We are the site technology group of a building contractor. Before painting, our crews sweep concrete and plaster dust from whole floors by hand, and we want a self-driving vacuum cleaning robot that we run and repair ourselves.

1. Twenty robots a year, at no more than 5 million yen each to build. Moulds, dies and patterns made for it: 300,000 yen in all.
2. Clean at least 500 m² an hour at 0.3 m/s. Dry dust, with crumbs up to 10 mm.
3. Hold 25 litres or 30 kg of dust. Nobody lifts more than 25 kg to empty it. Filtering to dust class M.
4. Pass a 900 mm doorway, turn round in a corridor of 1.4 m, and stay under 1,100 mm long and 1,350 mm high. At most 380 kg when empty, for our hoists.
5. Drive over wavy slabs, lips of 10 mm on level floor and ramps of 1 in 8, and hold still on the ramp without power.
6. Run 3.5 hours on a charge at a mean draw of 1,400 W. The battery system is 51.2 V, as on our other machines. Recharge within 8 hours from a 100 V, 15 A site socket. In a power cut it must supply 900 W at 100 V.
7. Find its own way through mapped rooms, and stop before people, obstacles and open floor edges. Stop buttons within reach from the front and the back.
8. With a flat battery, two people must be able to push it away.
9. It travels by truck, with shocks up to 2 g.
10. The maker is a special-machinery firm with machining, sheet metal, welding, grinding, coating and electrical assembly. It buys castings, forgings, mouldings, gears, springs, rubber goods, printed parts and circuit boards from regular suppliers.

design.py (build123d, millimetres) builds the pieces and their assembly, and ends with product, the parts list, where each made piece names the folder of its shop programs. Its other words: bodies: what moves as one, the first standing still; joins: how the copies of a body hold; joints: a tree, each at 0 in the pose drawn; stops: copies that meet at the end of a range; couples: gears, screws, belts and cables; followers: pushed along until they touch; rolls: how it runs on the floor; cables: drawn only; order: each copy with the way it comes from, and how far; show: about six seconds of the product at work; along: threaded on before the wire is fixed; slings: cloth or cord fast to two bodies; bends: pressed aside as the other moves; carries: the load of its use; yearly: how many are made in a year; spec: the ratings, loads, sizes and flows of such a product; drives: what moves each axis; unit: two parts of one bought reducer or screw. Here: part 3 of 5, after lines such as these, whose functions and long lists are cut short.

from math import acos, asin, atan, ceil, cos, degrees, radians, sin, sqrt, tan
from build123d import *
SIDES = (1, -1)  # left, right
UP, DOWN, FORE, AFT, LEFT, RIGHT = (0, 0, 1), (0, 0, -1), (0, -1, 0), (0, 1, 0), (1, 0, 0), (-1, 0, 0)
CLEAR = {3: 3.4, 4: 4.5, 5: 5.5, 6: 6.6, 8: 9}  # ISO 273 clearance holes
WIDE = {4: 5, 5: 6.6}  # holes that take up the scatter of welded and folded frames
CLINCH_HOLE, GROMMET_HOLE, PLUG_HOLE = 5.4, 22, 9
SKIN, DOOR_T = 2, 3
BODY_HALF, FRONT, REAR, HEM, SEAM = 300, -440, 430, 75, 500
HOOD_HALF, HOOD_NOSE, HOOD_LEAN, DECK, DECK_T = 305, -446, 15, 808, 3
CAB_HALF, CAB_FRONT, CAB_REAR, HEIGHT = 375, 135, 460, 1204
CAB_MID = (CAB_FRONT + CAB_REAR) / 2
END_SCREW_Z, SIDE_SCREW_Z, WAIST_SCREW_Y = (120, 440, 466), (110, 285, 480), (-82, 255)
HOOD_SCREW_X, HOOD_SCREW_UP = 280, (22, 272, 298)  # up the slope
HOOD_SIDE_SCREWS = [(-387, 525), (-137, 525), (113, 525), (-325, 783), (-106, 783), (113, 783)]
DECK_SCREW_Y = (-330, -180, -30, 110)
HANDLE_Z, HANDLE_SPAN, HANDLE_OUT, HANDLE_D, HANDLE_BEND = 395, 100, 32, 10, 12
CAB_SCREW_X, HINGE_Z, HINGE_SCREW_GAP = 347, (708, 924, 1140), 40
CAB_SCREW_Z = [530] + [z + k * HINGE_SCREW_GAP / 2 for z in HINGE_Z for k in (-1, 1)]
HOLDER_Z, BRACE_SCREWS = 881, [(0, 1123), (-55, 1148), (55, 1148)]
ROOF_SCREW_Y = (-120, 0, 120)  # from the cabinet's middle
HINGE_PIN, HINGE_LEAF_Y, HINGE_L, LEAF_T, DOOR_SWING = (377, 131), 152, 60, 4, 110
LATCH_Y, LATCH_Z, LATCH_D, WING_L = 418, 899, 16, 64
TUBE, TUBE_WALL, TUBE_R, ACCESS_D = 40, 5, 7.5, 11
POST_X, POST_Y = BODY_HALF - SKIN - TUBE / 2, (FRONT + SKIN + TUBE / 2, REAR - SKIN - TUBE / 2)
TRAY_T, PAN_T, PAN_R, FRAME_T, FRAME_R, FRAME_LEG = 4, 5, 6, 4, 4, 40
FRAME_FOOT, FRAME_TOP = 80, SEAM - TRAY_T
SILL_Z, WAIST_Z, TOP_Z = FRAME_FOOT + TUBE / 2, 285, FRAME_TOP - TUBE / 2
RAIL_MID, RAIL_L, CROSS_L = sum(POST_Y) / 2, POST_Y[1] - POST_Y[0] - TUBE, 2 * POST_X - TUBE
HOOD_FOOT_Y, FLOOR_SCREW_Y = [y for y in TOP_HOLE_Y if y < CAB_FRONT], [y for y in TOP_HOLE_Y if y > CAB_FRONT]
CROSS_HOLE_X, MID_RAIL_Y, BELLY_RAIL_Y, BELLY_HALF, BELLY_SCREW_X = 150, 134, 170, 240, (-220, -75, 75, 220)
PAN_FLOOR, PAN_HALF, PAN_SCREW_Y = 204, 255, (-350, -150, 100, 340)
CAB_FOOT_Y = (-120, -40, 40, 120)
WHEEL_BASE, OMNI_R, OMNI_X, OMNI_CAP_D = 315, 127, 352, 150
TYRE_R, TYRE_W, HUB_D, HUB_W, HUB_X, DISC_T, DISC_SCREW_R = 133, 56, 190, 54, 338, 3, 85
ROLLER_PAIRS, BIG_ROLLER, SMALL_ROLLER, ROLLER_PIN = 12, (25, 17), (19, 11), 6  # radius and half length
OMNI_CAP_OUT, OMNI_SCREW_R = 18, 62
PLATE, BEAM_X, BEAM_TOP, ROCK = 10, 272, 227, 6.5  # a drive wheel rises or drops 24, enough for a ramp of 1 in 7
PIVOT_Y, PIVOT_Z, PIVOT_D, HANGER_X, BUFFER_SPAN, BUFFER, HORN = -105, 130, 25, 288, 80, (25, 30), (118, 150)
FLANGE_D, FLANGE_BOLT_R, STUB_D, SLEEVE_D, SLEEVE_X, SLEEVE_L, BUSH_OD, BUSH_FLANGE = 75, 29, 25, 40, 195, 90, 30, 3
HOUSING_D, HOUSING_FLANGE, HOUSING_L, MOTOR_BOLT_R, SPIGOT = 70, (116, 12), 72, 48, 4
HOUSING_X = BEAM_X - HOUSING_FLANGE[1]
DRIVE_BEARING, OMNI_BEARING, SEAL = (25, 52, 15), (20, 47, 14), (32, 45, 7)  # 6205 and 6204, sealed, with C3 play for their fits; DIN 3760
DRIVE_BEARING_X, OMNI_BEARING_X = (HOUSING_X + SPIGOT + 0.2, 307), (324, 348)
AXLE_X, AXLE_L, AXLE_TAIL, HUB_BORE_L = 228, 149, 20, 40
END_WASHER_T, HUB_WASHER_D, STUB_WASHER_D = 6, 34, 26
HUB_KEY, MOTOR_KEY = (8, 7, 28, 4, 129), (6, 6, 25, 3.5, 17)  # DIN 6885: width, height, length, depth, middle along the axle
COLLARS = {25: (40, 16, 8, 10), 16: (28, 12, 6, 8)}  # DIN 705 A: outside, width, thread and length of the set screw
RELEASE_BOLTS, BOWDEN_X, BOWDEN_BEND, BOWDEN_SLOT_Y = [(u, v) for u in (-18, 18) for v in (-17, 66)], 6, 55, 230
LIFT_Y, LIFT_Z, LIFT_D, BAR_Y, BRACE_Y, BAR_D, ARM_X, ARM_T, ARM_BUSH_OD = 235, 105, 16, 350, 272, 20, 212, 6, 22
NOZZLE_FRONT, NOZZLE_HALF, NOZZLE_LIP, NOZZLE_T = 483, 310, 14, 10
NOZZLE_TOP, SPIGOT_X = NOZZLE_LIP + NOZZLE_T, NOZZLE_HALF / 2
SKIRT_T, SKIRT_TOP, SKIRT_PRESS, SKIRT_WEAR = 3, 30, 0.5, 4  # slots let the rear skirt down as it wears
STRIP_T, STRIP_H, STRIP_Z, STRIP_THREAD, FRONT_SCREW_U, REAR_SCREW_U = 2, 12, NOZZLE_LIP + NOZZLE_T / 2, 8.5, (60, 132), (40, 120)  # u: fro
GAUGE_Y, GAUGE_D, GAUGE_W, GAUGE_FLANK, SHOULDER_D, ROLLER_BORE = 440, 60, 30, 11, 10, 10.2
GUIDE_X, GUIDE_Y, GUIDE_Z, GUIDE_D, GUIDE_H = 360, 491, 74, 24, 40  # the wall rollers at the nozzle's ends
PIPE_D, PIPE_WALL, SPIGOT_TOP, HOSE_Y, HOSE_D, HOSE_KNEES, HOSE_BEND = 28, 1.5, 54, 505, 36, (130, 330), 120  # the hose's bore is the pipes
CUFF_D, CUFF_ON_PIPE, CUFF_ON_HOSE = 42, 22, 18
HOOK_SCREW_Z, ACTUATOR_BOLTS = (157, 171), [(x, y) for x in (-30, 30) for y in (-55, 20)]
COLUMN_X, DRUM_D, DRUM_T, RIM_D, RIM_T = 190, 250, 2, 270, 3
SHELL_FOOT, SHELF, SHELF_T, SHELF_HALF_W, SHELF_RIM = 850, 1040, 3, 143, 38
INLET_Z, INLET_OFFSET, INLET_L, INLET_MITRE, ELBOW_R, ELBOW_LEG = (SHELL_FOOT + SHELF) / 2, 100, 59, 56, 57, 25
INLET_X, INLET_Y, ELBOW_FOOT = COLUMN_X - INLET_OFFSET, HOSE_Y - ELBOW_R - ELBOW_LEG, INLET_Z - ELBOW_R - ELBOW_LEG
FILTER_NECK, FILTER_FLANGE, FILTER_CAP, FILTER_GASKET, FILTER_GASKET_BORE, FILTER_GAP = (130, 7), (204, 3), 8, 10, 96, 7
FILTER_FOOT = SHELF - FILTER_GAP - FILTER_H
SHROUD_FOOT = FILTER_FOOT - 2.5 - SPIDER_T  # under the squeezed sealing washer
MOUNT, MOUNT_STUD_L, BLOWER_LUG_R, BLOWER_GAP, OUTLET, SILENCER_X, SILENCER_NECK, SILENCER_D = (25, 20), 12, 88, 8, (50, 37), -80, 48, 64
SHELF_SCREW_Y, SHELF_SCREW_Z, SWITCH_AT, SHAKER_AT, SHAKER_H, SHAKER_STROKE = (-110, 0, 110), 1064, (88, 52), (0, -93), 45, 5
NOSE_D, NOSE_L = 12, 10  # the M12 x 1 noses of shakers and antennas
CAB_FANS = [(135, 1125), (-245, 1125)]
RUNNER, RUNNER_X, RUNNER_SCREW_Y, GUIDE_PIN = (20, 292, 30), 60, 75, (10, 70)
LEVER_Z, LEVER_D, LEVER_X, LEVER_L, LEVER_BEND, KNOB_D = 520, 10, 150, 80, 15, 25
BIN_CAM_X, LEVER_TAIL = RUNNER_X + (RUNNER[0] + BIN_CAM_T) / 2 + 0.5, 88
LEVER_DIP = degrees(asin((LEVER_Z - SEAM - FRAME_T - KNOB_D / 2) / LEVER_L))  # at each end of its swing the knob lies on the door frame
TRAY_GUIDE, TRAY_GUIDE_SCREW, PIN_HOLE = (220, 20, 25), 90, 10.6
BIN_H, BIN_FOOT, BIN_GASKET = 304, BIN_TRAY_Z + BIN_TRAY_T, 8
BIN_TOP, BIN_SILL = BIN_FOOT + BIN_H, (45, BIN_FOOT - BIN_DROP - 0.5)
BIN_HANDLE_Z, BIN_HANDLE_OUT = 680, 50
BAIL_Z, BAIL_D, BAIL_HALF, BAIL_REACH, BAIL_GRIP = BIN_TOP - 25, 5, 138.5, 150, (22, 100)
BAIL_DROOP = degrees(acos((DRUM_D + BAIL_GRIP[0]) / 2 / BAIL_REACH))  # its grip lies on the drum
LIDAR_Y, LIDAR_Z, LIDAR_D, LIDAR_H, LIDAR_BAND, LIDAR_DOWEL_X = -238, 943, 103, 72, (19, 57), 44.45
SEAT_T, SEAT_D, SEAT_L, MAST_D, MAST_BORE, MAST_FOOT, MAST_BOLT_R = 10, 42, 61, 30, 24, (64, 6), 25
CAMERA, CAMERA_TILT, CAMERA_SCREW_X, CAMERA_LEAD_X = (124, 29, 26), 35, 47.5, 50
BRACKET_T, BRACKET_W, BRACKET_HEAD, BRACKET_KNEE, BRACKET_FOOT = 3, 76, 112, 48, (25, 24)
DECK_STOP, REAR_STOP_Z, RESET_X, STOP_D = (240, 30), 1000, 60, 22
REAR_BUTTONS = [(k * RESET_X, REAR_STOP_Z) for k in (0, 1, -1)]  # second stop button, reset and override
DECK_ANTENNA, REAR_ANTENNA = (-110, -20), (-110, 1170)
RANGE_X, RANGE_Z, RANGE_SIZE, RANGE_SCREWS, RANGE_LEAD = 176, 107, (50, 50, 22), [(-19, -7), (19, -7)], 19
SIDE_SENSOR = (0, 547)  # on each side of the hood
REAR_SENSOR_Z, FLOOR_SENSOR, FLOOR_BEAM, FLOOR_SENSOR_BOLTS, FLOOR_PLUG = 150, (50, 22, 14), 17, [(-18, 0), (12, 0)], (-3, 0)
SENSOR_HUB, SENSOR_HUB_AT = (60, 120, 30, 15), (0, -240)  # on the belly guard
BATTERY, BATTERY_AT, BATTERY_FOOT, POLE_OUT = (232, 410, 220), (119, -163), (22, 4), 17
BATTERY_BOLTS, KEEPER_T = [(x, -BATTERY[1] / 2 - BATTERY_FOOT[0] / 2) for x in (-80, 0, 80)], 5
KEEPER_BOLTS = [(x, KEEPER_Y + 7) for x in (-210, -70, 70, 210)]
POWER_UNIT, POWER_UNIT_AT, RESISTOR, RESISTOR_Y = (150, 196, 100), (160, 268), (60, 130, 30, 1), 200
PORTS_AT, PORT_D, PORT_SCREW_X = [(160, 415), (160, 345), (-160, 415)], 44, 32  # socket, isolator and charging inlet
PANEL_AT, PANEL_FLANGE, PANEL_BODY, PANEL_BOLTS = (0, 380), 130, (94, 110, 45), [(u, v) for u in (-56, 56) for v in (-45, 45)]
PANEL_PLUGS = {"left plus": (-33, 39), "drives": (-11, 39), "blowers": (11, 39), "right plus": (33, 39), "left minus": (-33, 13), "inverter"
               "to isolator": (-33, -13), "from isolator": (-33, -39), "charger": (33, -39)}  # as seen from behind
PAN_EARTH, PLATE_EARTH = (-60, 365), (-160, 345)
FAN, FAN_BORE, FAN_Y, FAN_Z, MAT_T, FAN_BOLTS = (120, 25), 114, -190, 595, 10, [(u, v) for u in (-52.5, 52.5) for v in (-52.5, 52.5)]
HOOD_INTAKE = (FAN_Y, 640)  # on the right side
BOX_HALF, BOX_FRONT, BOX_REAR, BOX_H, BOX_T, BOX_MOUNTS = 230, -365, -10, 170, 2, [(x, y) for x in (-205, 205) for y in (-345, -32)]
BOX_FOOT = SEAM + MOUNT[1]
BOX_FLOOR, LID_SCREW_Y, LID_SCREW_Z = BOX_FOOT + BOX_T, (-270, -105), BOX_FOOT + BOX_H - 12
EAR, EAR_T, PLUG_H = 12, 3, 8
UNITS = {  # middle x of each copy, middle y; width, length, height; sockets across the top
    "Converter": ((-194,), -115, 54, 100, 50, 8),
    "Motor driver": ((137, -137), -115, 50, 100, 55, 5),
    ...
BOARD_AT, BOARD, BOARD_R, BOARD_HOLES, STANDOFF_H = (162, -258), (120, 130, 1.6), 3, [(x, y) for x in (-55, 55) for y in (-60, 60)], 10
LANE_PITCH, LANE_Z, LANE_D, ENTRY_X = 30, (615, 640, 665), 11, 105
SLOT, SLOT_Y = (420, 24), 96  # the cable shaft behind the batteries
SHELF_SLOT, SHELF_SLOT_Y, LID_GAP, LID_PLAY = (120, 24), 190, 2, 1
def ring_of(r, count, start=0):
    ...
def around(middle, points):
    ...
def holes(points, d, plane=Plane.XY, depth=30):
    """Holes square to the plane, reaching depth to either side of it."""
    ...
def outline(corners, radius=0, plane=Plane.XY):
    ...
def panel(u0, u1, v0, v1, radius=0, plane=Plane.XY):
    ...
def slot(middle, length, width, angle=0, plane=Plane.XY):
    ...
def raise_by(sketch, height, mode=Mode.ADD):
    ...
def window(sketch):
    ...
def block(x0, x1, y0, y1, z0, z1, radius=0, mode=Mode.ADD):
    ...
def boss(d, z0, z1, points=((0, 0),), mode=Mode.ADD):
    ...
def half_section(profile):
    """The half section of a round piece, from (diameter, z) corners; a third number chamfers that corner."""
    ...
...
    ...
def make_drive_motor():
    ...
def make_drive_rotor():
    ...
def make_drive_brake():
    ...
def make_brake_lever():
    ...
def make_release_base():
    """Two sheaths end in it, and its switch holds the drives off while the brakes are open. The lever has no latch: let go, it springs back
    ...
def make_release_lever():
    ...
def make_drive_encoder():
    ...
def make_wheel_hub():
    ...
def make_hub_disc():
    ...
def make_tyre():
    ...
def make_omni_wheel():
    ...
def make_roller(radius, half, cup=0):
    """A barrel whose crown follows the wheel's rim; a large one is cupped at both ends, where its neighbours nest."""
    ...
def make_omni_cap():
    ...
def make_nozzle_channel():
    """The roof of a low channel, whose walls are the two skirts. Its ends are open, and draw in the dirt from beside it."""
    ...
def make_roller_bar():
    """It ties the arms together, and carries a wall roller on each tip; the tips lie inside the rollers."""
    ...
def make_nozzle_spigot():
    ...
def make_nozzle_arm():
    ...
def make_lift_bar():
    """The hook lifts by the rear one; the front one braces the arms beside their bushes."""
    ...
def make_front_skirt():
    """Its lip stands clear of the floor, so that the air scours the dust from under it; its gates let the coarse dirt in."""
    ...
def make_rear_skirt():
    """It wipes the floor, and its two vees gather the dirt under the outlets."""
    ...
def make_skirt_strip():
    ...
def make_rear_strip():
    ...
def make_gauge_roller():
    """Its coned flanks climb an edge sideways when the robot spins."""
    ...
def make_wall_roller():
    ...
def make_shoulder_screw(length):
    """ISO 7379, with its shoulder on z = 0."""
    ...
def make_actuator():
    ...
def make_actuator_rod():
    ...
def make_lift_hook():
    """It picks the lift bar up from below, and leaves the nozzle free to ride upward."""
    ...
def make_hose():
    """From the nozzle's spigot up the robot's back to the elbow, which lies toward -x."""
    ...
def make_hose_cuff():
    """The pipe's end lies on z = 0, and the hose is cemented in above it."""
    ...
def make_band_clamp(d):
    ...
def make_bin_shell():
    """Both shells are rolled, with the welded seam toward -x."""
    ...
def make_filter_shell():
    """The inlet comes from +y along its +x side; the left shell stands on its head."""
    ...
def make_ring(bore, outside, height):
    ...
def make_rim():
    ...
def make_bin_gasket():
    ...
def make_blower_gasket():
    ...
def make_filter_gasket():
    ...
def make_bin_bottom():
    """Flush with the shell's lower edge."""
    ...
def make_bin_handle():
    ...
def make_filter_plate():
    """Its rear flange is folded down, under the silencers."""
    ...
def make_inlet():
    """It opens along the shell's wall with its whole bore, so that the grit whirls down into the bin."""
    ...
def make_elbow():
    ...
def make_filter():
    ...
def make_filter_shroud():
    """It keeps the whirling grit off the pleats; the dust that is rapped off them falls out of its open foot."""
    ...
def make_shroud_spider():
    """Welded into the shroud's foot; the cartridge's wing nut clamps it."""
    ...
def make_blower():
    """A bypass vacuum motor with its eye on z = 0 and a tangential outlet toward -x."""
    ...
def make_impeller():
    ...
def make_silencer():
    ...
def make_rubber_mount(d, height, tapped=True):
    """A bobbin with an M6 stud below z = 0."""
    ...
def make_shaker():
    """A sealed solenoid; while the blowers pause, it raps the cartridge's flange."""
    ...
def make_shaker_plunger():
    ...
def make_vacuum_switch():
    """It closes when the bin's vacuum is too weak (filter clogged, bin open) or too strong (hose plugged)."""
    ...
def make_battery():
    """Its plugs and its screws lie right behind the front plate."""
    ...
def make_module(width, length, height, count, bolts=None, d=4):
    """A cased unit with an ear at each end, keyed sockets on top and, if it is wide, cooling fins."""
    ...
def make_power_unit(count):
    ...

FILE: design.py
def make_port(knob=False):
    """A flanged isolator, or a socket under its flap."""
    with BuildPart() as port:
        block(-40, 40, -30, 30, 0, 4, 6)
        boss(PORT_D, -40, 0)
        boss(48, 4, 14)
        if knob:
            block(-6, 6, -24, 24, 14, 30, 4)
        else:
            block(-12, 12, 20, 29, 4, 16, 2)
        holes([(s * PORT_SCREW_X, 0) for s in SIDES], CLEAR[4])
    return port.part


def make_breaker_panel():
    """Six toggles in rubber boots outside, and the plugs inside."""
    (width, height, depth), half = PANEL_BODY, PANEL_FLANGE / 2
    with BuildPart() as breakers:
        block(-half, half, -half, half, 0, 4, 6)
        block(-width / 2, width / 2, -height / 2, height / 2, -depth, 0, 3)
        for x in (-30, 0, 30):
            for s in SIDES:
                block(x - 10, x + 10, s * 7, s * 47, 4, 8, 3)
                block(x - 5, x + 5, s * 27 + 2, s * 27 + 12, 8, 20, 3)
        boss(18, -depth - PLUG_H, -depth, PANEL_PLUGS.values())
        holes(PANEL_BOLTS, CLEAR[4])
    return breakers.part


def make_control_box():
    """Floor, front and back in one piece; a wall is welded across each end, all along its edge."""
    middle, back = BOX_T / 2, Plane.XZ.offset(-BOX_REAR)
    front, rear = BOX_FRONT + middle, BOX_REAR - middle
    with BuildPart() as box:
        extrude(bent_strip([(front, BOX_H), (front, middle), (rear, middle), (rear, BOX_H)], BOX_T, BOX_T), BOX_HALF - BOX_T, both=True)
        holes(BOX_MOUNTS, CLEAR[6])
        holes(UNIT_BOLTS, CLINCH_HOLE)
        holes(around(BOARD_AT, BOARD_HOLES), 4.2)
        holes(around((0, -BOX_FOOT), BACK_NUTS), CLINCH_HOLE, back, BOX_T + 1)
        for s in SIDES:
            window(entry_opening(s * ENTRY_X, ENTRY_Z - BOX_FOOT, back))
    return box.part


def make_box_wall():
    """Its lower corners follow the box's bends."""
    with BuildPart() as wall:
        with BuildSketch() as blank:
            add(panel(BOX_FRONT, BOX_REAR, BOX_FOOT, BOX_FOOT + BOX_H))
            fillet(blank.vertices().group_by(Axis.Y)[0], 2 * BOX_T)
        extrude(amount=BOX_T)
        holes(SIDE_NUTS, CLINCH_HOLE)
        holes([(FAN_Y, FAN_Z)], FAN_BORE)
    return wall.part


def make_fan():
    """Its rotor is drawn as one with its frame"""
    half, depth = FAN[0] / 2, FAN[1]
    with BuildPart() as fan:
        block(-half, half, -half, half, 0, depth, 6)
        holes([(0, 0)], FAN_BORE)
        boss(44, 0, depth - 2)
        with PolarLocations(39, 4):
            Box(38, 4, 3, align=(Align.CENTER, Align.CENTER, Align.MIN))
        with PolarLocations(37, 7):
            with Locations((0, 0, depth / 2 + 1)):
                Box(34, 24, 1.5, rotation=(35, 0, 0))
        block(half, half + 4, -5, 5, 8, 16)  # socket
        holes(FAN_BOLTS, CLEAR[4])
    return fan.part


def make_fan_filter():
    """The mat behind its bars is left out"""
    half = FAN[0] / 2
    with BuildPart() as holder:
        block(-half, half, -half, half, 0, MAT_T, 6)
        for v in range(-45, 46, 9):
            window(slot((0, v), 2 * round(sqrt((FAN_BORE / 2 - 2) ** 2 - v**2)), 7))
        holes(FAN_BOLTS, CLEAR[4])
    return holder.part


def make_box_lid():
    """Drawn from its underside, with a skirt down each side; its screws lie far from the corners, where the box's walls spring out to meet it."""
    x, y0, y1, top = BOX_HALF + LID_PLAY - BOX_T, BOX_FRONT - 1, BOX_REAR + 1, BOX_FOOT + BOX_H + LID_GAP
    with BuildPart() as lid:
        block(-x, x, y0, y1, 0, BOX_T)
        flange((x, y0), (x, y1), 26, BOX_T, BOX_T, -90, 0)
        flange((-x, y1), (-x, y0), 26, BOX_T, BOX_T, -90, 0)
        holes([(y, LID_SCREW_Z - top) for y in LID_SCREW_Y], WIDE[4], Plane.YZ, x + 3 * BOX_T)
    return lid.part


def make_lid_gasket():
    x = BOX_HALF - 0.3
    with BuildPart() as gasket:
        raise_by(panel(-x, x, BOX_FRONT - 1, BOX_REAR + 1, 2), LID_GAP + 1)  # squeezed by a third
        window(panel(12 - x, x - 12, BOX_FRONT + 12, BOX_REAR - 12, 4))
    return gasket.part


def make_cable_entry():
    """The frame opens, and slit inserts close round leads that have their plugs on; blank inserts shut the spare ways. Drawn as one piece"""
    with BuildPart() as entry:
        block(-103, 103, -ENTRY_HALF[1] - 8, ENTRY_HALF[1] + 8, 0, 6, 6)
        holes([(u, z - ENTRY_Z) for u in LANES for z in LANE_Z], LANE_D)
        holes(ENTRY_BOLTS, CLEAR[4])
    return entry.part


def make_edge_grommet(length, width):
    with BuildPart() as grommet:
        raise_by(slot((0, 0), length + 8, width + 8), 2)
        raise_by(slot((0, 0), length, width, plane=Plane.XY.offset(-6)), 6)
        window(slot((0, 0), length - 4, width - 4))
    return grommet.part


def make_grommet():
    """Slit, so that it goes round a lead once the plug is through the deck."""
    d, t = GROMMET_HOLE, DECK_T
    with BuildPart() as grommet:
        revolve(half_section([(6, 2), (d + 6, 2, 1), (d + 6, 0), (d, 0), (d, -t), (d + 1.6, -t), (d - 1, -t - 3), (6, -t - 3)]), Axis.Z)
        window(panel(0, d, -0.1, 0.1))
    return grommet.part


def make_cable_holder():
    """The leads that rise to the filter plate are tied to its bar."""
    reach = SHELF_SLOT_Y - CAB_FRONT - SKIN - 5
    with BuildPart() as holder:
        boss(12, 0, reach)
        block(-55, 55, -6, 6, reach - 4, reach, 3)
        holes([(0, 0)], 4, depth=10)
    return holder.part


def make_io_board():
    with BuildPart() as board:
        raise_by(panel(-BOARD[0] / 2, BOARD[0] / 2, -BOARD[1] / 2, BOARD[1] / 2, BOARD_R), BOARD[2])
        holes(BOARD_HOLES, 3.2)
    return board.part


# Standard parts

def make_button_screw(d, length):
    head, height = 1.9 * d if d < 6 else 1.75 * d, 0.55 * d
    with BuildPart() as screw:
        revolve(half_section([(0, -length), (d, -length, 0.1 * d), (d, 0), (head, 0), (head, 0.15 * height), (0.9 * head, 0.4 * height), (0.68 * head, 0.75 * height), (0.8 * d, height), (0, height)]), Axis.Z)
        raise_by(hexagon(0.6 * d, 0.4 * height), height, Mode.SUBTRACT)
    return screw.part


def make_cap_screw(d, length):
    head = {3: 5.5, 4: 7, 5: 8.5, 6: 10, 6.35: 9.5, 8: 13}[d]
    with BuildPart() as screw:
        revolve(half_section([(0, -length), (d, -length, 0.1 * d), (d, 0), (head, 0), (head, d, 0.1 * d), (0, d)]), Axis.Z)
        raise_by(hexagon(0.75 * d, 0.45 * d), d, Mode.SUBTRACT)
    return screw.part


def make_sunk_screw(d, length):
    with BuildPart() as screw:
        revolve(half_section([(0, -length), (d, -length, 0.1 * d), (d, -0.62 * d), (2.24 * d, 0), (0, 0)]), Axis.Z)
        raise_by(hexagon(0.66 * d, -0.44 * d), d, Mode.SUBTRACT)
    return screw.part


def make_set_screw(d, length, socket=True):
    with BuildPart() as screw:
        revolve(half_section([(0, -length), (d, -length, 0.6), (d, 0), (0, 0)]), Axis.Z)
        if socket:
            raise_by(hexagon(d / 2, -d / 2), d, Mode.SUBTRACT)
    return screw.part


def make_nut(d, across_flats, height):
    with BuildPart() as nut:
        raise_by(hexagon(across_flats, 0), height)
        holes([(0, 0)], d)
    return nut.part


def make_lock_nut(d):
    across_flats, body, height = {4: (7, 3.2, 5), 5: (8, 4.7, 6.2), 6: (10, 5.2, 7)}[d]
    with BuildPart() as nut:
        raise_by(hexagon(across_flats, 0), body)
        boss(0.9 * across_flats, body, height)
        holes([(0, 0)], d)
    return nut.part


def make_wing_nut():
    with BuildPart() as nut:
        revolve(half_section([(0, 0), (16, 0), (12.8, 10.4), (0, 10.4)]), Axis.Z)
        extrude(outline([(-6, 3.7), (6, 3.7), (20, 18.4), (14, 20.8), (5, 10.4), (-5, 10.4), (-14, 20.8), (-20, 18.4)], plane=Plane.XZ), 1.6, both=True)
        holes([(0, 0)], 8)
    return nut.part


def make_clinch_nut():
    with BuildPart() as nut:
        revolve(half_section([(4, -0.9), (CLINCH_HOLE, -0.9), (CLINCH_HOLE, 0), (7.9, 0), (7.9, 2), (4, 2)]), Axis.Z)
    return nut.part


def make_dowel(d, length):
    with BuildPart() as dowel:
        revolve(half_section([(0, 0), (d, 0, 0.4), (d, length, 0.4), (0, length)]), Axis.Z)
    return dowel.part


def make_foot(d, height):
    with BuildPart() as foot:
        revolve(half_section([(0, 0), (d, 0), (d - 2, -height), (0, -height)]), Axis.Z)
    return foot.part


def make_inner_ring(bore, outside, width):
    return make_ring(bore, bore + 8.6, width)


def make_outer_ring(bore, outside, width):
    return make_ring(bore + 9.2, outside, width)


# Where the pieces stand. Lists run left before right, front before rear.

def spread(places, points, z=0, turn=Location()):
    return [place * Pos(u, v, z) * turn for place in places for u, v in points]


def level(points, z):
    return [Pos(x, y, z) for x, y in points]


def under(points, z):
    return [Pos(x, y, z) * FLIP for x, y in points]


def from_side(side, x, points):
    return [on_axle(side, x, y, z) for y, z in points]


def from_front(y, points):
    return [end_plate(y) * Pos(x, z) for x, z in points]


def from_rear(y, points):
    return [Location((x, y, z), (90, 180, 0)) for x, z in points]


def drive_at(x):
    return [on_axle(s, x, 0, TYRE_R) for s in SIDES]


def omni_at(*xs):
    return [on_axle(s, x, y, OMNI_R) for s in SIDES for y in (-WHEEL_BASE, WHEEL_BASE) for x in xs]


def rollers(radius, start):
    return [wheel * Rot(0, 0, start + 360 * k / ROLLER_PAIRS) * Pos(OMNI_R - radius, 0) * Rot(90, 0, 0) for wheel in omni_at(OMNI_X) for k in range(ROLLER_PAIRS)]


def column_at(z):
    """On each column's axis, x pointing to its door."""
    return [column * Pos(0, 0, z) for column in COLUMNS]


BIG_ROLLERS, SMALL_ROLLERS = rollers(BIG_ROLLER[0], 0), rollers(SMALL_ROLLER[0], 180 / ROLLER_PAIRS)
BUFFERS = under([(s * POST_X, PIVOT_Y + k * BUFFER_SPAN) for s in SIDES for k in (-1, 1)], WAIST_Z - TUBE / 2)
PIVOT_BUSHES = [place for s in SIDES for place in (on_axle(s, SLEEVE_X, PIVOT_Y, PIVOT_Z) * FLIP, on_axle(s, SLEEVE_X + SLEEVE_L, PIVOT_Y, PIVOT_Z))]
PIVOT_COLLARS = [on_axle(s, SLEEVE_X - BUSH_FLANGE - COLLARS[PIVOT_D][1] / 2, PIVOT_Y, PIVOT_Z) * Rot(0, 0, -90 * s) for s in SIDES]
LIFT_COLLARS = [on_axle(s, ARM_X + ARM_T + BUSH_FLANGE + COLLARS[LIFT_D][1] / 2, LIFT_Y, LIFT_Z) * Rot(0, 0, -90 * s) for s in SIDES]
PIVOT_COLLAR_SCREWS, COLLAR_SCREWS = ([c * Pos(0, (d - 0.05) / 2 + COLLARS[d][3]) * Rot(-90, 0, 0) for c in collars] for d, collars in ((PIVOT_D, PIVOT_COLLARS), (LIFT_D, LIFT_COLLARS)))
SHAFT_SCREWS = [Pos(s * (x + PLATE / 2), y, z - (d - 0.05) / 2 - 16) * FLIP for x, y, z, d in ((HANGER_X, PIVOT_Y, PIVOT_Z, PIVOT_D), (BEAM_X, LIFT_Y, LIFT_Z, LIFT_D)) for s in SIDES]
STUB_SCREWS = spread(omni_at(BEAM_X - PLATE), FLANGE_BOLTS, 0, FLIP)
SLEEVE_SCREWS = spread([on_axle(s, BEAM_X - PLATE, PIVOT_Y, PIVOT_Z) for s in SIDES], FLANGE_BOLTS, 0, FLIP)
MOTOR_SCREWS = spread(drive_at(HOUSING_X), MOTOR_BOLTS, -10, FLIP)
OMNI_END = OMNI_BEARING_X[1] + OMNI_BEARING[2]
OMNI_SCREWS, CAP_SCREWS = omni_at(OMNI_END + END_WASHER_T), spread(omni_at(OMNI_X + OMNI_CAP_OUT + SKIN), ring_of(OMNI_SCREW_R, 4, 45))
HUB_SCREWS, DISC_SCREWS = drive_at(HUB_X + HUB_BORE_L + END_WASHER_T), spread(drive_at(HUB_X + HUB_W + DISC_T), ring_of(DISC_SCREW_R, 4, 45))

NOZZLE = Pos(0, NOZZLE_FRONT, 0)
STRIP_SCREWS = spread([NOZZLE * place for place in FRONT_EDGE + REAR_EDGE], [(0, 0)], SKIRT_T + STRIP_T)
GAUGES, GUIDES = [on_axle(s, ARM_X + ARM_T, GAUGE_Y, GAUGE_D / 2) for s in SIDES], level([(s * GUIDE_X, GUIDE_Y) for s in SIDES], GUIDE_Z)
ROLLER_NUTS, SPIGOTS = spread(GAUGES, [(0, 0)], -ARM_T, FLIP), [(s * SPIGOT_X, HOSE_Y) for s in SIDES]
HOSES = [place * Rot(0, 0, 90 - 90 * s) for s, place in zip(SIDES, level(SPIGOTS, 0))]
CUFFS = spread(HOSES, [(0, 0)], SPIGOT_TOP) + spread(HOSES, [(INLET_X - SPIGOT_X, 0)], ELBOW_FOOT, FLIP)
CUFF_CLAMPS = spread(CUFFS, [(0, 0)], 5 - CUFF_ON_PIPE)
ACTUATOR = Pos(0, BAR_Y, PAN_FLOOR)
ACTUATOR_SCREWS, HOOK_SCREWS = spread([ACTUATOR], ACTUATOR_BOLTS, 6), from_side(1, ARM_T / 2, [(BAR_Y, z) for z in HOOK_SCREW_Z])

PAN_SCREWS = level([(s * POST_X, y) for s in SIDES for y in PAN_SCREW_Y], WAIST_Z + TUBE / 2 + PAN_T)
GUARD_SCREWS = under(BELLY_SCREWS, FRAME_FOOT - TRAY_T)
FLOOR_SENSORS = GUARD_SENSORS + PLATE_SENSORS
FLOOR_SENSOR_SCREWS, SENSOR_HUB_SCREWS = spread(FLOOR_SENSORS, FLOOR_SENSOR_BOLTS, FLOOR_SENSOR[2]), level(SENSOR_HUB_BOLTS, FRAME_FOOT + EAR_T)
POWER_UNITS, KEEPER_SCREWS = level([(s * POWER_UNIT_AT[0], POWER_UNIT_AT[1]) for s in SIDES], PAN_FLOOR), level(KEEPER_BOLTS, PAN_FLOOR + 2 * KEEPER_T)
BATTERY_SCREWS, POWER_SCREWS = spread(BATTERIES, BATTERY_BOLTS, BATTERY_FOOT[1]), spread(POWER_UNITS, POWER_BOLTS, EAR_T)
RESISTOR_SCREWS = level(RESISTOR_BOLTS, PAN_FLOOR + EAR_T)
EARTH_SCREWS = under([PAN_EARTH], PAN_FLOOR - PAN_T) + from_rear(REAR, [PLATE_EARTH])
EARTH_NUTS = [screw * Pos(0, 0, -t) * FLIP for screw, t in zip(EARTH_SCREWS, (PAN_T, SKIN))]
TRAY_FIXINGS = level(TRAY_SCREWS, SEAM)
FLOOR_FIXINGS = level([(s * POST_X, y) for s in SIDES for y in FLOOR_SCREW_Y] + [(s * CROSS_HOLE_X, POST_Y[1]) for s in SIDES], SEAM)
RUNNERS, RUNNER_SCREWS = spread(column_at(SEAM), [(-RUNNER_X, 0), (RUNNER_X, 0)]), spread(column_at(SEAM), RUNNER_BOLTS, RUNNER[2])
LEVERS = [column * Rot(-LEVER_DIP, 0, 0) * Location(Plane.YZ) for column in column_at(LEVER_Z)]
BIN_CAMS, KNOBS = [lever * Pos(0, 0, k * BIN_CAM_X) for lever in LEVERS for k in (-1, 1)], spread(LEVERS, [(LEVER_L, 0)], LEVER_X, Rot(0, 90, 0))
CAM_PINS = spread(BIN_CAMS, [(-12, 0)], 0, Rot(0, 90, 0))

GUIDE_BARS, GUIDE_SCREWS = [column * guide for column in column_at(BIN_FOOT) for guide in TRAY_GUIDES], spread(column_at(BIN_FOOT), TRAY_GUIDE_BOLTS, TRAY_GUIDE[2])
BAILS, BAIL_EARS = [column * Rot(0, BAIL_DROOP, 0) for column in column_at(BAIL_Z)], [column * Rot(0, 0, turn) for column in column_at(BAIL_Z) for turn in (0, 180)]

SIDE_SCREWS = [p for s in SIDES for p in from_side(s, BODY_HALF, [(y, z) for y in POST_Y for z in SIDE_SCREW_Z] + [(y, WAIST_Z) for y in WAIST_SCREW_Y])]
POST_SCREWS = [(s * POST_X, z) for s in SIDES for z in END_SCREW_Z]
FRONT_SCREWS, REAR_SCREWS = from_front(FRONT, POST_SCREWS + [(0, SILL_Z)]), from_rear(REAR, POST_SCREWS)
HANDLES = [on_axle(s, BODY_HALF, y, HANDLE_Z) * Rot(0, 0, 90) for s in SIDES for y in POST_Y]
HANDLE_SCREWS = spread(HANDLES, [(0, s * HANDLE_SPAN / 2) for s in SIDES], -SKIN - TUBE_WALL, FLIP)
RANGE_SENSORS = from_front(FRONT, [(s * RANGE_X, RANGE_Z) for s in SIDES]) + from_rear(REAR, [(0, REAR_SENSOR_Z)]) + [on_axle(s, HOOD_HALF, *SIDE_SENSOR) * Rot(0, 0, 90 * s) for s in SIDES]
SENSOR_SCREWS = spread(RANGE_SENSORS, RANGE_SCREWS, RANGE_SIZE[2] - 5)
(*PORTS, BREAKERS), PORT_SCREWS = from_rear(REAR, [*PORTS_AT, PANEL_AT]), from_rear(REAR + 4, PORT_BOLTS)
RELEASE_SCREWS = spread([RELEASE], RELEASE_BOLTS, 4)
CLINCHED = {"Rear plate-1": from_front(REAR - SKIN, REAR_NUTS),
            "Cabinet front-1": from_rear(CAB_FRONT + SKIN, around((0, ENTRY_Z), ENTRY_BOLTS)),
            "Cabinet back-1": from_front(CAB_REAR - SKIN, elevation([RELEASE], RELEASE_BOLTS)),
            "Deck-1": under(DECK_NUTS, DECK - DECK_T) + spread([Location(SLOPE)], [(0, HOOD_SCREW_UP[-1])], -SKIN - DECK_T, FLIP),
            "Control box-1": under(UNIT_BOLTS, BOX_FOOT) + from_front(BOX_REAR - BOX_T, BACK_NUTS),
            **{f"Box wall-{k + 1}": [p * FLIP for p in from_side(s, BOX_HALF - BOX_T, SIDE_NUTS)] for k, s in enumerate(SIDES)}}
CLINCH_NUTS = [place for places in CLINCHED.values() for place in places]

MOUNTS = level(BOX_MOUNTS, SEAM) + spread(BLOWER_SEATS, BLOWER_LUGS)
MOUNT_SCREWS = level(BOX_MOUNTS, BOX_FLOOR) + spread(BLOWER_SEATS, BLOWER_LUGS, MOUNT[1] + 4)
UNIT_SCREWS, STANDOFFS = level(UNIT_BOLTS, BOX_FLOOR + EAR_T), level(around(BOARD_AT, BOARD_HOLES), BOX_FOOT)
BOARD_SCREWS = level(around(BOARD_AT, BOARD_HOLES), BOX_FOOT + STANDOFF_H + BOARD[2])
ENTRIES = from_rear(BOX_REAR, [(s * ENTRY_X, ENTRY_Z) for s in SIDES]) + from_front(CAB_FRONT, [(0, ENTRY_Z)])
ENTRY_SCREWS = spread(ENTRIES, ENTRY_BOLTS, 6)
LID_SCREWS = [p for s in SIDES for p in from_side(s, BOX_HALF + LID_PLAY + BOX_T, [(y, LID_SCREW_Z) for y in LID_SCREW_Y])]
BOX_FAN, AIR_OUTLET, AIR_INTAKE = on_axle(-1, BOX_HALF, FAN_Y, FAN_Z), on_axle(1, BOX_HALF, FAN_Y, FAN_Z), on_axle(-1, HOOD_HALF, *HOOD_INTAKE)
FANS = [BOX_FAN, AIR_INTAKE * Pos(0, 0, -SKIN) * FLIP]
BLOWER_FANS = [place * Rot(0, 0, 90 + 90 * s) for s, place in zip(SIDES, from_front(CAB_REAR - SKIN, CAB_FANS))]
FAN_FILTERS = [BOX_FAN * Pos(0, 0, FAN[1]), AIR_INTAKE, AIR_OUTLET] + from_rear(CAB_REAR, CAB_FANS)
FAN_SCREWS, OUTLET_SCREWS, INTAKE_SCREWS = (spread([place], FAN_BOLTS, MAT_T) for place in (FAN_FILTERS[0], AIR_OUTLET, AIR_INTAKE))
CAB_FAN_SCREWS = from_rear(CAB_REAR + MAT_T, CAB_FAN_BOLTS)
FAN_NUTS = spread(CAB_FAN_SCREWS + INTAKE_SCREWS, [(0, 0)], -MAT_T - SKIN - FAN[1], FLIP)
SLOT_GROMMETS, GROMMETS = [Pos(0, SLOT_Y, z) for z in (PAN_FLOOR, SEAM)], level(DECK_LEADS, DECK)
ANTENNAS = level([DECK_ANTENNA], DECK) + from_rear(CAB_REAR, [REAR_ANTENNA])
ANTENNA_NUTS = [antenna * Pos(0, 0, -t) * FLIP for antenna, t in zip(ANTENNAS, (DECK_T, SKIN))]

SHELLS = [Pos(COLUMN_X, CAB_MID, SHELF) * Rot(0, 180, 0), Pos(-COLUMN_X, CAB_MID, SHELL_FOOT)]
INLETS, ELBOWS = [Location(Plane((s * INLET_X, INLET_Y, INLET_Z), (s, 0, 0), FORE)) for s in SIDES], level([(s * INLET_X, INLET_Y) for s in SIDES], INLET_Z)
BLOWERS, SHAKERS, SWITCHES = spread(BLOWER_SEATS, [(0, 0)], BLOWER_GAP), spread(BLOWER_SEATS, [SHAKER_AT]), spread(BLOWER_SEATS, [SWITCH_AT])
SHAKER_NUTS = spread(SHAKERS, [(0, 0)], -SHELF_T, FLIP)
WING_NUTS = [column * FLIP for column in column_at(SHROUD_FOOT)]
DOOR_FRAMES = [Location(Plane((s * WEB_X, CAB_MID, 0), (0, -s, 0), (-s, 0, 0))) for s in SIDES]
SHELF_SCREWS = [p for s in SIDES for p in from_side(s, WEB_X, [(CAB_MID + v, SHELF_SCREW_Z) for v in SHELF_SCREW_Y])]
TRAY_NUTS, PLATE_NUTS = under(BOX_MOUNTS, FRAME_TOP), under(plan(BLOWER_SEATS, [*BLOWER_LUGS, SWITCH_AT]), SHELF)
SHELF_NUTS = spread(SHELF_SCREWS, [(0, 0)], -FRAME_T - SHELF_T, FLIP)
FOOT_SCREWS = level([(s * CAB_SCREW_X, CAB_MID + v) for s in SIDES for v in CAB_FOOT_Y], SEAM + FRAME_T)
PANEL_SCREWS = [(s * CAB_SCREW_X, z) for s in SIDES for z in CAB_SCREW_Z] + BRACE_SCREWS
CAB_FRONT_SCREWS, CAB_BACK_SCREWS = from_front(CAB_FRONT, PANEL_SCREWS + [(0, HOLDER_Z)]), from_rear(CAB_REAR, PANEL_SCREWS)
ROOF_SCREWS = level([(k * CAB_SCREW_X, CAB_MID + v) for k in (1, 0, -1) for v in ROOF_SCREW_Y], HEIGHT)
HINGES = [Pos(s * HINGE_PIN[0], HINGE_PIN[1], z) * Rot(0, 90 - 90 * s, 0) for s in SIDES for z in HINGE_Z]
LEAF_SCREWS = [p * FLIP for s in SIDES for p in from_side(s, WEB_X - FRAME_T, HINGE_SCREWS)]
DOOR_SCREWS = [p for s in SIDES for p in from_side(s, CAB_HALF, HINGE_SCREWS)]
DOOR_BUFFERS = [p * FLIP for s in SIDES for p in from_side(s, WEB_X, [(CAB_REAR - 16, z) for z in (560, 1180)])]
LATCHES = [on_axle(s, CAB_HALF, LATCH_Y, LATCH_Z) for s in SIDES]
CAMS = [latch * Pos(0, 0, CAM_Z - FRAME_T) for latch in LATCHES]
CAM_SCREWS = [cam * FLIP for cam in CAMS]

HOOD_FOOT_SCREWS = level([(s * POST_X, y) for s in SIDES for y in HOOD_FOOT_Y], SEAM + FRAME_T)
HOOD_FRONT_SCREWS = spread([Location(SLOPE)], [(s * HOOD_SCREW_X, v) for s in SIDES for v in HOOD_SCREW_UP] + [(0, HOOD_SCREW_UP[-1])])
HOOD_SCREWS = [p for s in SIDES for p in from_side(s, HOOD_HALF, HOOD_SIDE_SCREWS)]
DECK_SCREWS = level([(s * HOOD_SCREW_X, y) for s in SIDES for y in DECK_SCREW_Y], DECK)
LIDAR, CAMERAS = Pos(0, LIDAR_Y, LIDAR_Z), [bracket * CAMERA_SEAT for bracket in CAMERA_BRACKETS]
MAST_SCREWS, BEACON_SCREWS = level(MAST_BOLTS, DECK + MAST_FOOT[1]), under(BEACON_BOLTS, DECK - DECK_T)
SEAT_SCREWS = from_rear(LIDAR_Y + (MAST_D - 0.05) / 2 + 6, [(0, LIDAR_Z - SEAT_L + z) for z in (12, 36)])
BRACKET_SCREWS, CAMERA_SCREWS = spread(CAMERA_BRACKETS, BRACKET_BOLTS, BRACKET_T), spread(CAMERAS, [(s * CAMERA_SCREW_X, 0) for s in SIDES], -BRACKET_T, FLIP)
BUTTONS = [Pos(*DECK_STOP, DECK), *from_rear(CAB_REAR, REAR_BUTTONS)]
BUTTON_NUTS = [button * Pos(0, 0, -t) * FLIP for button, t in zip(BUTTONS, (DECK_T, SKIN, SKIN, SKIN))]


def laid(shape, places):
    return [place * shape for place in places]


if __name__ == "__main__":
    m4x8, m4x10, m4x12, m5x10, m5x16, m6x16 = (make_button_screw(*size) for size in ((4, 8), (4, 10), (4, 12), (5, 10), (5, 16), (6, 16)))
    m8x20, m6_nut = make_cap_screw(8, 20), make_lock_nut(6)
    module = {name: make_module(*sizes[2:]) for name, sizes in UNITS.items()}
    port, m4x45, nose_nut, gearmotors = make_port(), make_cap_screw(4, 45), make_nut(NOSE_D, 18, 6), drive_at(HOUSING_X)
    assembly = Compound(children=[
        *laid(make_post(), [Pos(POST_X, POST_Y[0], FRAME_FOOT), Pos(-POST_X, POST_Y[1], FRAME_FOOT) * Rot(0, 0, 180)]),  # Post
        *laid(make_mirrored_post(), [Pos(POST_X, POST_Y[1], FRAME_FOOT) * Rot(0, 0, 180), Pos(-POST_X, POST_Y[0], FRAME_FOOT)]),  # Mirrored post
        Pos(POST_X, RAIL_MID, WAIST_Z) * make_left_waist_rail(),  # Left waist rail-1
        Pos(-POST_X, RAIL_MID, WAIST_Z) * make_right_waist_rail(),  # Right waist rail-1
        *laid(make_top_rail(), [Pos(s * POST_X, RAIL_MID, TOP_Z) for s in SIDES]),  # Top rail
        *laid(make_cross_rail(), [Pos(0, POST_Y[1], WAIST_Z), *[Pos(0, y, TOP_Z) for y in POST_Y]]),  # Cross rail
        Pos(0, MID_RAIL_Y, TOP_Z) * make_middle_rail(),  # Middle rail-1
        Pos(0, POST_Y[0], SILL_Z) * make_sill(),  # Sill-1
        Pos(0, BELLY_RAIL_Y, SILL_Z) * make_belly_rail(),  # Belly rail-1
        *laid(make_pivot_hanger(), [side_plate(s, HANGER_X, PLATE) * Pos(PIVOT_Y, PIVOT_Z) for s in SIDES]),  # Pivot hanger
        *laid(make_rear_hanger(), [side_plate(s, BEAM_X, PLATE) for s in SIDES]),  # Rear hanger
        Pos(0, 0, PAN_FLOOR) * make_battery_pan(),  # Battery pan-1
        *laid(m5x10, PAN_SCREWS),  # Pan screw
        Pos(0, 0, FRAME_FOOT - TRAY_T) * make_belly_guard(),  # Belly guard-1
        *laid(m5x10, GUARD_SCREWS),  # Guard screw
        *laid(make_floor_sensor(), FLOOR_SENSORS),  # Floor sensor
        *laid(make_button_screw(4, 20), FLOOR_SENSOR_SCREWS),  # Floor sensor screw
        Pos(*SENSOR_HUB_AT, FRAME_FOOT) * make_module(*SENSOR_HUB),  # Sensor hub-1
        *laid(m4x8, SENSOR_HUB_SCREWS),  # Sensor hub screw
        Pos(0, 0, FRAME_TOP) * make_equipment_tray(),  # Equipment tray-1
        Pos(0, 0, FRAME_TOP) * make_cabinet_floor(),  # Cabinet floor-1
        *laid(m5x10, TRAY_FIXINGS),  # Tray screw
        *laid(m5x10, FLOOR_FIXINGS),  # Floor screw

        *laid(make_rocking_beam(), [side_plate(s, BEAM_X, PLATE) for s in SIDES]),  # Rocking beam
        *laid(make_pivot_sleeve(), [on_axle(s, SLEEVE_X, PIVOT_Y, PIVOT_Z) for s in SIDES]),  # Pivot sleeve
        *laid(make_bush(PIVOT_D, BUSH_OD, 25), PIVOT_BUSHES),  # Pivot bush
        *laid(m8x20, SLEEVE_SCREWS),  # Sleeve screw
        on_axle(1, 0, PIVOT_Y, PIVOT_Z) * make_pivot_shaft(),  # Pivot shaft-1
        *laid(make_collar(PIVOT_D), PIVOT_COLLARS),  # Pivot collar
        *laid(make_set_screw(*COLLARS[PIVOT_D][2:]), PIVOT_COLLAR_SCREWS),  # Pivot collar screw
        *laid(make_set_screw(*COLLARS[LIFT_D][2:]), COLLAR_SCREWS),  # Collar screw
        *laid(make_set_screw(6, 16), SHAFT_SCREWS),  # Shaft screw
        *laid(make_rubber_mount(*BUFFER, tapped=False), BUFFERS),  # Beam buffer
        *laid(make_axle_housing(), drive_at(HOUSING_X)),  # Axle housing
        *laid(make_lip_seal(), drive_at(HOUSING_X + HOUSING_L - SEAL[2])),  # Lip seal
        *laid(make_outer_ring(*DRIVE_BEARING), [on_axle(s, x, 0, TYRE_R) for s in SIDES for x in DRIVE_BEARING_X]),  # Drive bearing outer
        *laid(make_inner_ring(*DRIVE_BEARING), [on_axle(s, x, 0, TYRE_R) for s in SIDES for x in DRIVE_BEARING_X]),  # Drive bearing inner
        *laid(make_drive_axle(), drive_at(AXLE_X)),  # Drive axle
        *laid(make_key(*MOTOR_KEY[:3]), spread(drive_at(AXLE_X + MOTOR_KEY[4]), [(AXLE_TAIL / 2 - MOTOR_KEY[3], 0)])),  # Motor key
        *laid(make_key(*HUB_KEY[:3]), spread(drive_at(AXLE_X + HUB_KEY[4]), [(DRIVE_BEARING[0] / 2 - HUB_KEY[3], 0)])),  # Hub key
        *laid(make_reducer(), gearmotors),  # Drive reducer
        *laid(make_reducer_output(), gearmotors),  # Reducer output
        *laid(make_drive_motor(), gearmotors),  # Drive motor stator
        *laid(make_drive_rotor(), gearmotors),  # Drive motor rotor
        *laid(make_drive_brake(), gearmotors),  # Drive brake
        *laid(make_brake_lever(), gearmotors),  # Brake lever
        *laid(make_drive_encoder(), gearmotors),  # Drive encoder
        *laid(make_cap_screw(8, 35), MOTOR_SCREWS),  # Gearmotor screw
        *laid(make_seal_sleeve(), drive_at(DRIVE_BEARING_X[1] + DRIVE_BEARING[2])),  # Seal sleeve
        *laid(make_wheel_hub(), drive_at(HUB_X)),  # Wheel hub
        *laid(make_tyre(), drive_at(HUB_X + HUB_W / 2)),  # Tyre
        *laid(make_hub_washer(), drive_at(HUB_X + HUB_BORE_L)),  # Hub washer
        *laid(make_button_screw(10, 25), HUB_SCREWS),  # Hub screw with thread lock
        *laid(make_hub_disc(), drive_at(HUB_X + HUB_W)),  # Hub disc
        *laid(make_sunk_screw(3, 10), DISC_SCREWS),  # Disc screw

        *laid(make_stub_axle(), omni_at(BEAM_X - PLATE)),  # Stub axle
        *laid(m8x20, STUB_SCREWS),  # Stub screw
        *laid(make_omni_wheel(), omni_at(OMNI_X)),  # Omni wheel
        *laid(make_roller(*BIG_ROLLER, cup=19.5), BIG_ROLLERS),  # Large omni roller
        *laid(make_roller(*SMALL_ROLLER), SMALL_ROLLERS),  # Small omni roller
        *laid(make_outer_ring(*OMNI_BEARING), omni_at(*OMNI_BEARING_X)),  # Omni bearing outer
        *laid(make_inner_ring(*OMNI_BEARING), omni_at(*OMNI_BEARING_X)),  # Omni bearing inner
        *laid(make_bearing_spacer(), omni_at(OMNI_BEARING_X[0] + OMNI_BEARING[2])),  # Bearing spacer
        *laid(make_stub_washer(), omni_at(OMNI_END)),  # Stub washer
        *laid(make_sunk_screw(8, 20), OMNI_SCREWS),  # Stub end screw with thread lock
        *laid(make_omni_cap(), omni_at(OMNI_X + OMNI_CAP_OUT)),  # Omni cap
        *laid(m4x8, CAP_SCREWS),  # Cap screw

        NOZZLE * make_nozzle_channel(),  # Nozzle channel-1
        Pos(0, 0, 0) * make_roller_bar(),  # Roller bar-1
        *laid(make_nozzle_spigot(), level(SPIGOTS, NOZZLE_TOP)),  # Nozzle spigot
        *laid(make_nozzle_arm(), [side_plate(s, ARM_X, ARM_T) for s in SIDES]),  # Nozzle arm
        *laid(make_lift_bar(), [on_axle(1, 0, y, LIFT_Z) for y in (BAR_Y, BRACE_Y)]),  # Lift bar
        *laid(make_bush(LIFT_D, ARM_BUSH_OD, 12), [on_axle(s, ARM_X + ARM_T, LIFT_Y, LIFT_Z) for s in SIDES]),  # Arm bush
        on_axle(1, 0, LIFT_Y, LIFT_Z) * make_lift_shaft(),  # Lift shaft-1
        *laid(make_collar(LIFT_D), LIFT_COLLARS),  # Lift collar
        end_plate(NOZZLE_FRONT) * make_front_skirt(),  # Front skirt-1
        NOZZLE * make_rear_skirt(),  # Rear skirt-1
        end_plate(NOZZLE_FRONT - SKIRT_T) * make_skirt_strip(),  # Skirt strip-1
        NOZZLE * make_rear_strip(),  # Rear strip-1
        *laid(m4x12, STRIP_SCREWS),  # Strip screw
        *laid(make_gauge_roller(), spread(GAUGES, [(0, 0)], 0.3)),  # Gauge roller
        *laid(make_shoulder_screw(GAUGE_W), GAUGES),  # Gauge roller screw
        *laid(make_wall_roller(), spread(GUIDES, [(0, 0)], 0.3)),  # Wall roller
        *laid(make_shoulder_screw(GUIDE_H), GUIDES),  # Wall roller screw
        *laid(make_nut(8, 13, 6.8), ROLLER_NUTS),  # Roller lock nut
        *laid(make_hose(), HOSES),  # Suction hose
        *laid(make_hose_cuff(), CUFFS),  # Hose cuff
        *laid(make_band_clamp(CUFF_D), CUFF_CLAMPS),  # Cuff clamp
        ACTUATOR * make_actuator(),  # Lift actuator-1
        ACTUATOR * make_actuator_rod(),  # Actuator rod-1
        *laid(make_button_screw(5, 12), ACTUATOR_SCREWS),  # Actuator screw
        side_plate(1, -ARM_T / 2, ARM_T) * Pos(BAR_Y, 0) * make_lift_hook(),  # Lift hook-1
        *laid(make_button_screw(6, 12), HOOK_SCREWS),  # Hook screw

        *laid(make_battery(), BATTERIES),  # Battery
        *laid(m5x10, BATTERY_SCREWS),  # Battery screw
        Pos(0, 0, PAN_FLOOR) * make_battery_stop(),  # Battery stop-1
        Pos(0, 0, PAN_FLOOR + KEEPER_T) * make_battery_keeper(),  # Battery keeper-1
        *laid(m5x16, KEEPER_SCREWS),  # Keeper screw
        *laid(m5x16, EARTH_SCREWS),  # Earth stud
        *laid(make_lock_nut(5), EARTH_NUTS),  # Earth nut
        POWER_UNITS[0] * make_power_unit(2),  # Inverter-1
        POWER_UNITS[1] * make_power_unit(3),  # Charger-1
        *laid(m5x10, POWER_SCREWS),  # Power unit screw
        RESISTOR_PLACE * make_module(*RESISTOR),  # Brake resistor-1
        *laid(m4x8, RESISTOR_SCREWS),  # Resistor screw
        *laid(make_rubber_mount(*MOUNT), MOUNTS),  # Rubber mount
        *laid(make_button_screw(6, 10), MOUNT_SCREWS),  # Mount screw
        *laid(m6_nut, TRAY_NUTS),  # Tray lock nut
        Pos(0, 0, BOX_FOOT) * make_control_box(),  # Control box-1
        *laid(make_box_wall(), [side_plate(s, BOX_HALF - BOX_T, BOX_T) for s in SIDES]),  # Box wall
        *laid(module["Converter"], UNIT_PLACES["Converter"]),  # Converter
        *laid(module["Motor driver"], UNIT_PLACES["Motor driver"]),  # Motor driver
        *laid(module["Brake chopper"], UNIT_PLACES["Brake chopper"]),  # Brake chopper
        *laid(module["Contactor"], UNIT_PLACES["Contactor"]),  # Contactor
        *laid(module["Safety relay"], UNIT_PLACES["Safety relay"]),  # Safety relay
        *laid(module["Blower controller"], UNIT_PLACES["Blower controller"]),  # Blower controller
        *laid(module["Computer"], UNIT_PLACES["Computer"]),  # Computer
        *laid(module["Router"], UNIT_PLACES["Router"]),  # Router
        *laid(module["Lidar interface"], UNIT_PLACES["Lidar interface"]),  # Lidar interface
        *laid(module["Inertial sensor"], UNIT_PLACES["Inertial sensor"]),  # Inertial sensor
        *laid(m4x8, UNIT_SCREWS),  # Unit screw
        *laid(make_ring(3, 4.2, STANDOFF_H), STANDOFFS),  # Standoff
        Pos(*BOARD_AT, BOX_FOOT + STANDOFF_H) * make_io_board(),  # IO board-1
        *laid(make_button_screw(3, 6), BOARD_SCREWS),  # Board screw
        *laid(make_cable_entry(), ENTRIES),  # Cable entry
        *laid(m4x12, ENTRY_SCREWS),  # Entry screw

        Pos(0, 0, BOX_FOOT + BOX_H - 1) * make_lid_gasket(),  # Lid gasket-1
        Pos(0, 0, BOX_FOOT + BOX_H + LID_GAP) * make_box_lid(),  # Box lid-1
        *laid(m4x8, LID_SCREWS),  # Lid screw
        *laid(make_fan(), FANS + BLOWER_FANS),  # Cooling fan
        *laid(make_fan_filter(), FAN_FILTERS),  # Fan filter
        *laid(make_cap_screw(4, 40), FAN_SCREWS),  # Fan screw
        *laid(make_button_screw(4, 16), OUTLET_SCREWS),  # Outlet screw
        *laid(m4x45, CAB_FAN_SCREWS),  # Cabinet fan screw
        *laid(m4x45, INTAKE_SCREWS),  # Intake screw
        *laid(make_lock_nut(4), FAN_NUTS),  # Fan nut
        *laid(make_edge_grommet(*SLOT), SLOT_GROMMETS),  # Slot grommet
        *laid(make_edge_grommet(*SHELF_SLOT), [Pos(0, SHELF_SLOT_Y, SHELF + SHELF_T), Pos(0, BOWDEN_SLOT_Y, SEAM) * Rot(0, 0, 90)]),  # Plate grommet
        from_rear(CAB_FRONT + SKIN, [(0, HOLDER_Z)])[0] * make_cable_holder(),  # Cable holder-1
        *laid(make_grommet(), GROMMETS),  # Grommet
        *laid(make_antenna(), ANTENNAS),  # Antenna
        *laid(nose_nut, ANTENNA_NUTS),  # Antenna nut

        *laid(make_side_plate(), [side_plate(s, BODY_HALF - SKIN, SKIN) for s in SIDES]),  # Side plate
        *laid(m4x8, SIDE_SCREWS),  # Side screw
        *laid(make_handle(), HANDLES),  # Handle
        *laid(make_cap_screw(5, 16), HANDLE_SCREWS),  # Handle screw
        end_plate(FRONT + SKIN) * make_front_plate(),  # Front plate-1
        *laid(m4x8, FRONT_SCREWS),  # Front screw
        end_plate(REAR) * make_rear_plate(),  # Rear plate-1
        *laid(m4x8, REAR_SCREWS),  # Rear screw
        *laid(make_clinch_nut(), CLINCH_NUTS),  # Clinch nut
        *laid(make_range_sensor(), RANGE_SENSORS),  # Range sensor
        *laid(make_cap_screw(4, 25), SENSOR_SCREWS),  # Sensor screw
        PORTS[0] * port,  # Emergency socket-1
        PORTS[1] * make_port(knob=True),  # Isolator switch-1
        PORTS[2] * port,  # Charging inlet-1
        BREAKERS * make_breaker_panel(),  # Breaker panel-1
        *laid(m4x12, PORT_SCREWS),  # Port screw
        RELEASE * make_release_base(),  # Release base-1
        RELEASE * make_release_lever(),  # Release lever-1
        *laid(m4x10, RELEASE_SCREWS),  # Release screw

        Pos(0, CAB_MID, SHELF) * make_filter_plate(),  # Filter plate-1
        *laid(make_filter_shell(), SHELLS),  # Filter shell
        *laid(make_rim(), column_at(SHELL_FOOT) + column_at(BIN_TOP - RIM_T)),  # Rim
        *laid(make_inlet(), INLETS),  # Inlet
        *laid(make_elbow(), ELBOWS),  # Elbow
        *laid(make_bin_gasket(), column_at(SHELL_FOOT - BIN_GASKET)),  # Bin gasket
        *laid(make_set_screw(8, 200, socket=False), column_at(SHELF + SHELF_T + 9)),  # Tie rod
        *laid(make_nut(8, 13, 6.8), column_at(SHELF + SHELF_T)),  # Tie rod nut
        *laid(make_filter_gasket(), column_at(SHELF - FILTER_GASKET)),  # Filter gasket
        *laid(make_filter(), column_at(SHELF - FILTER_GAP)),  # Filter cartridge
        *laid(make_ring(7.8, 25, 3), column_at(FILTER_FOOT - 3)),  # Sealing washer
        *laid(make_filter_shroud(), column_at(SHROUD_FOOT)),  # Filter shroud
        *laid(make_shroud_spider(), column_at(SHROUD_FOOT)),  # Shroud spider
        *laid(make_wing_nut(), WING_NUTS),  # Wing nut
        *laid(make_blower_gasket(), column_at(SHELF + SHELF_T)),  # Blower gasket
        *laid(make_blower(), BLOWERS),  # Blower
        *laid(make_impeller(), BLOWERS),  # Blower impeller
        *laid(make_silencer(), SILENCERS),  # Silencer
        *laid(make_band_clamp(SILENCER_NECK), spread(SILENCERS, [(0, 0)], 2)),  # Silencer clamp
        *laid(make_shaker(), SHAKERS),  # Filter shaker
        *laid(make_shaker_plunger(), SHAKERS),  # Shaker plunger
        *laid(nose_nut, SHAKER_NUTS),  # Shaker nut
        *laid(make_vacuum_switch(), SWITCHES),  # Vacuum switch
        *laid(m6_nut, PLATE_NUTS),  # Plate lock nut
        *laid(make_bin_shell(), column_at(BIN_FOOT)),  # Bin shell
        *laid(make_bin_bottom(), column_at(BIN_FOOT)),  # Bin bottom
        *laid(make_bin_handle(), spread(column_at(BIN_HANDLE_Z), [(DRUM_D / 2, 0)], 0, Location(Plane.YZ))),  # Bin handle
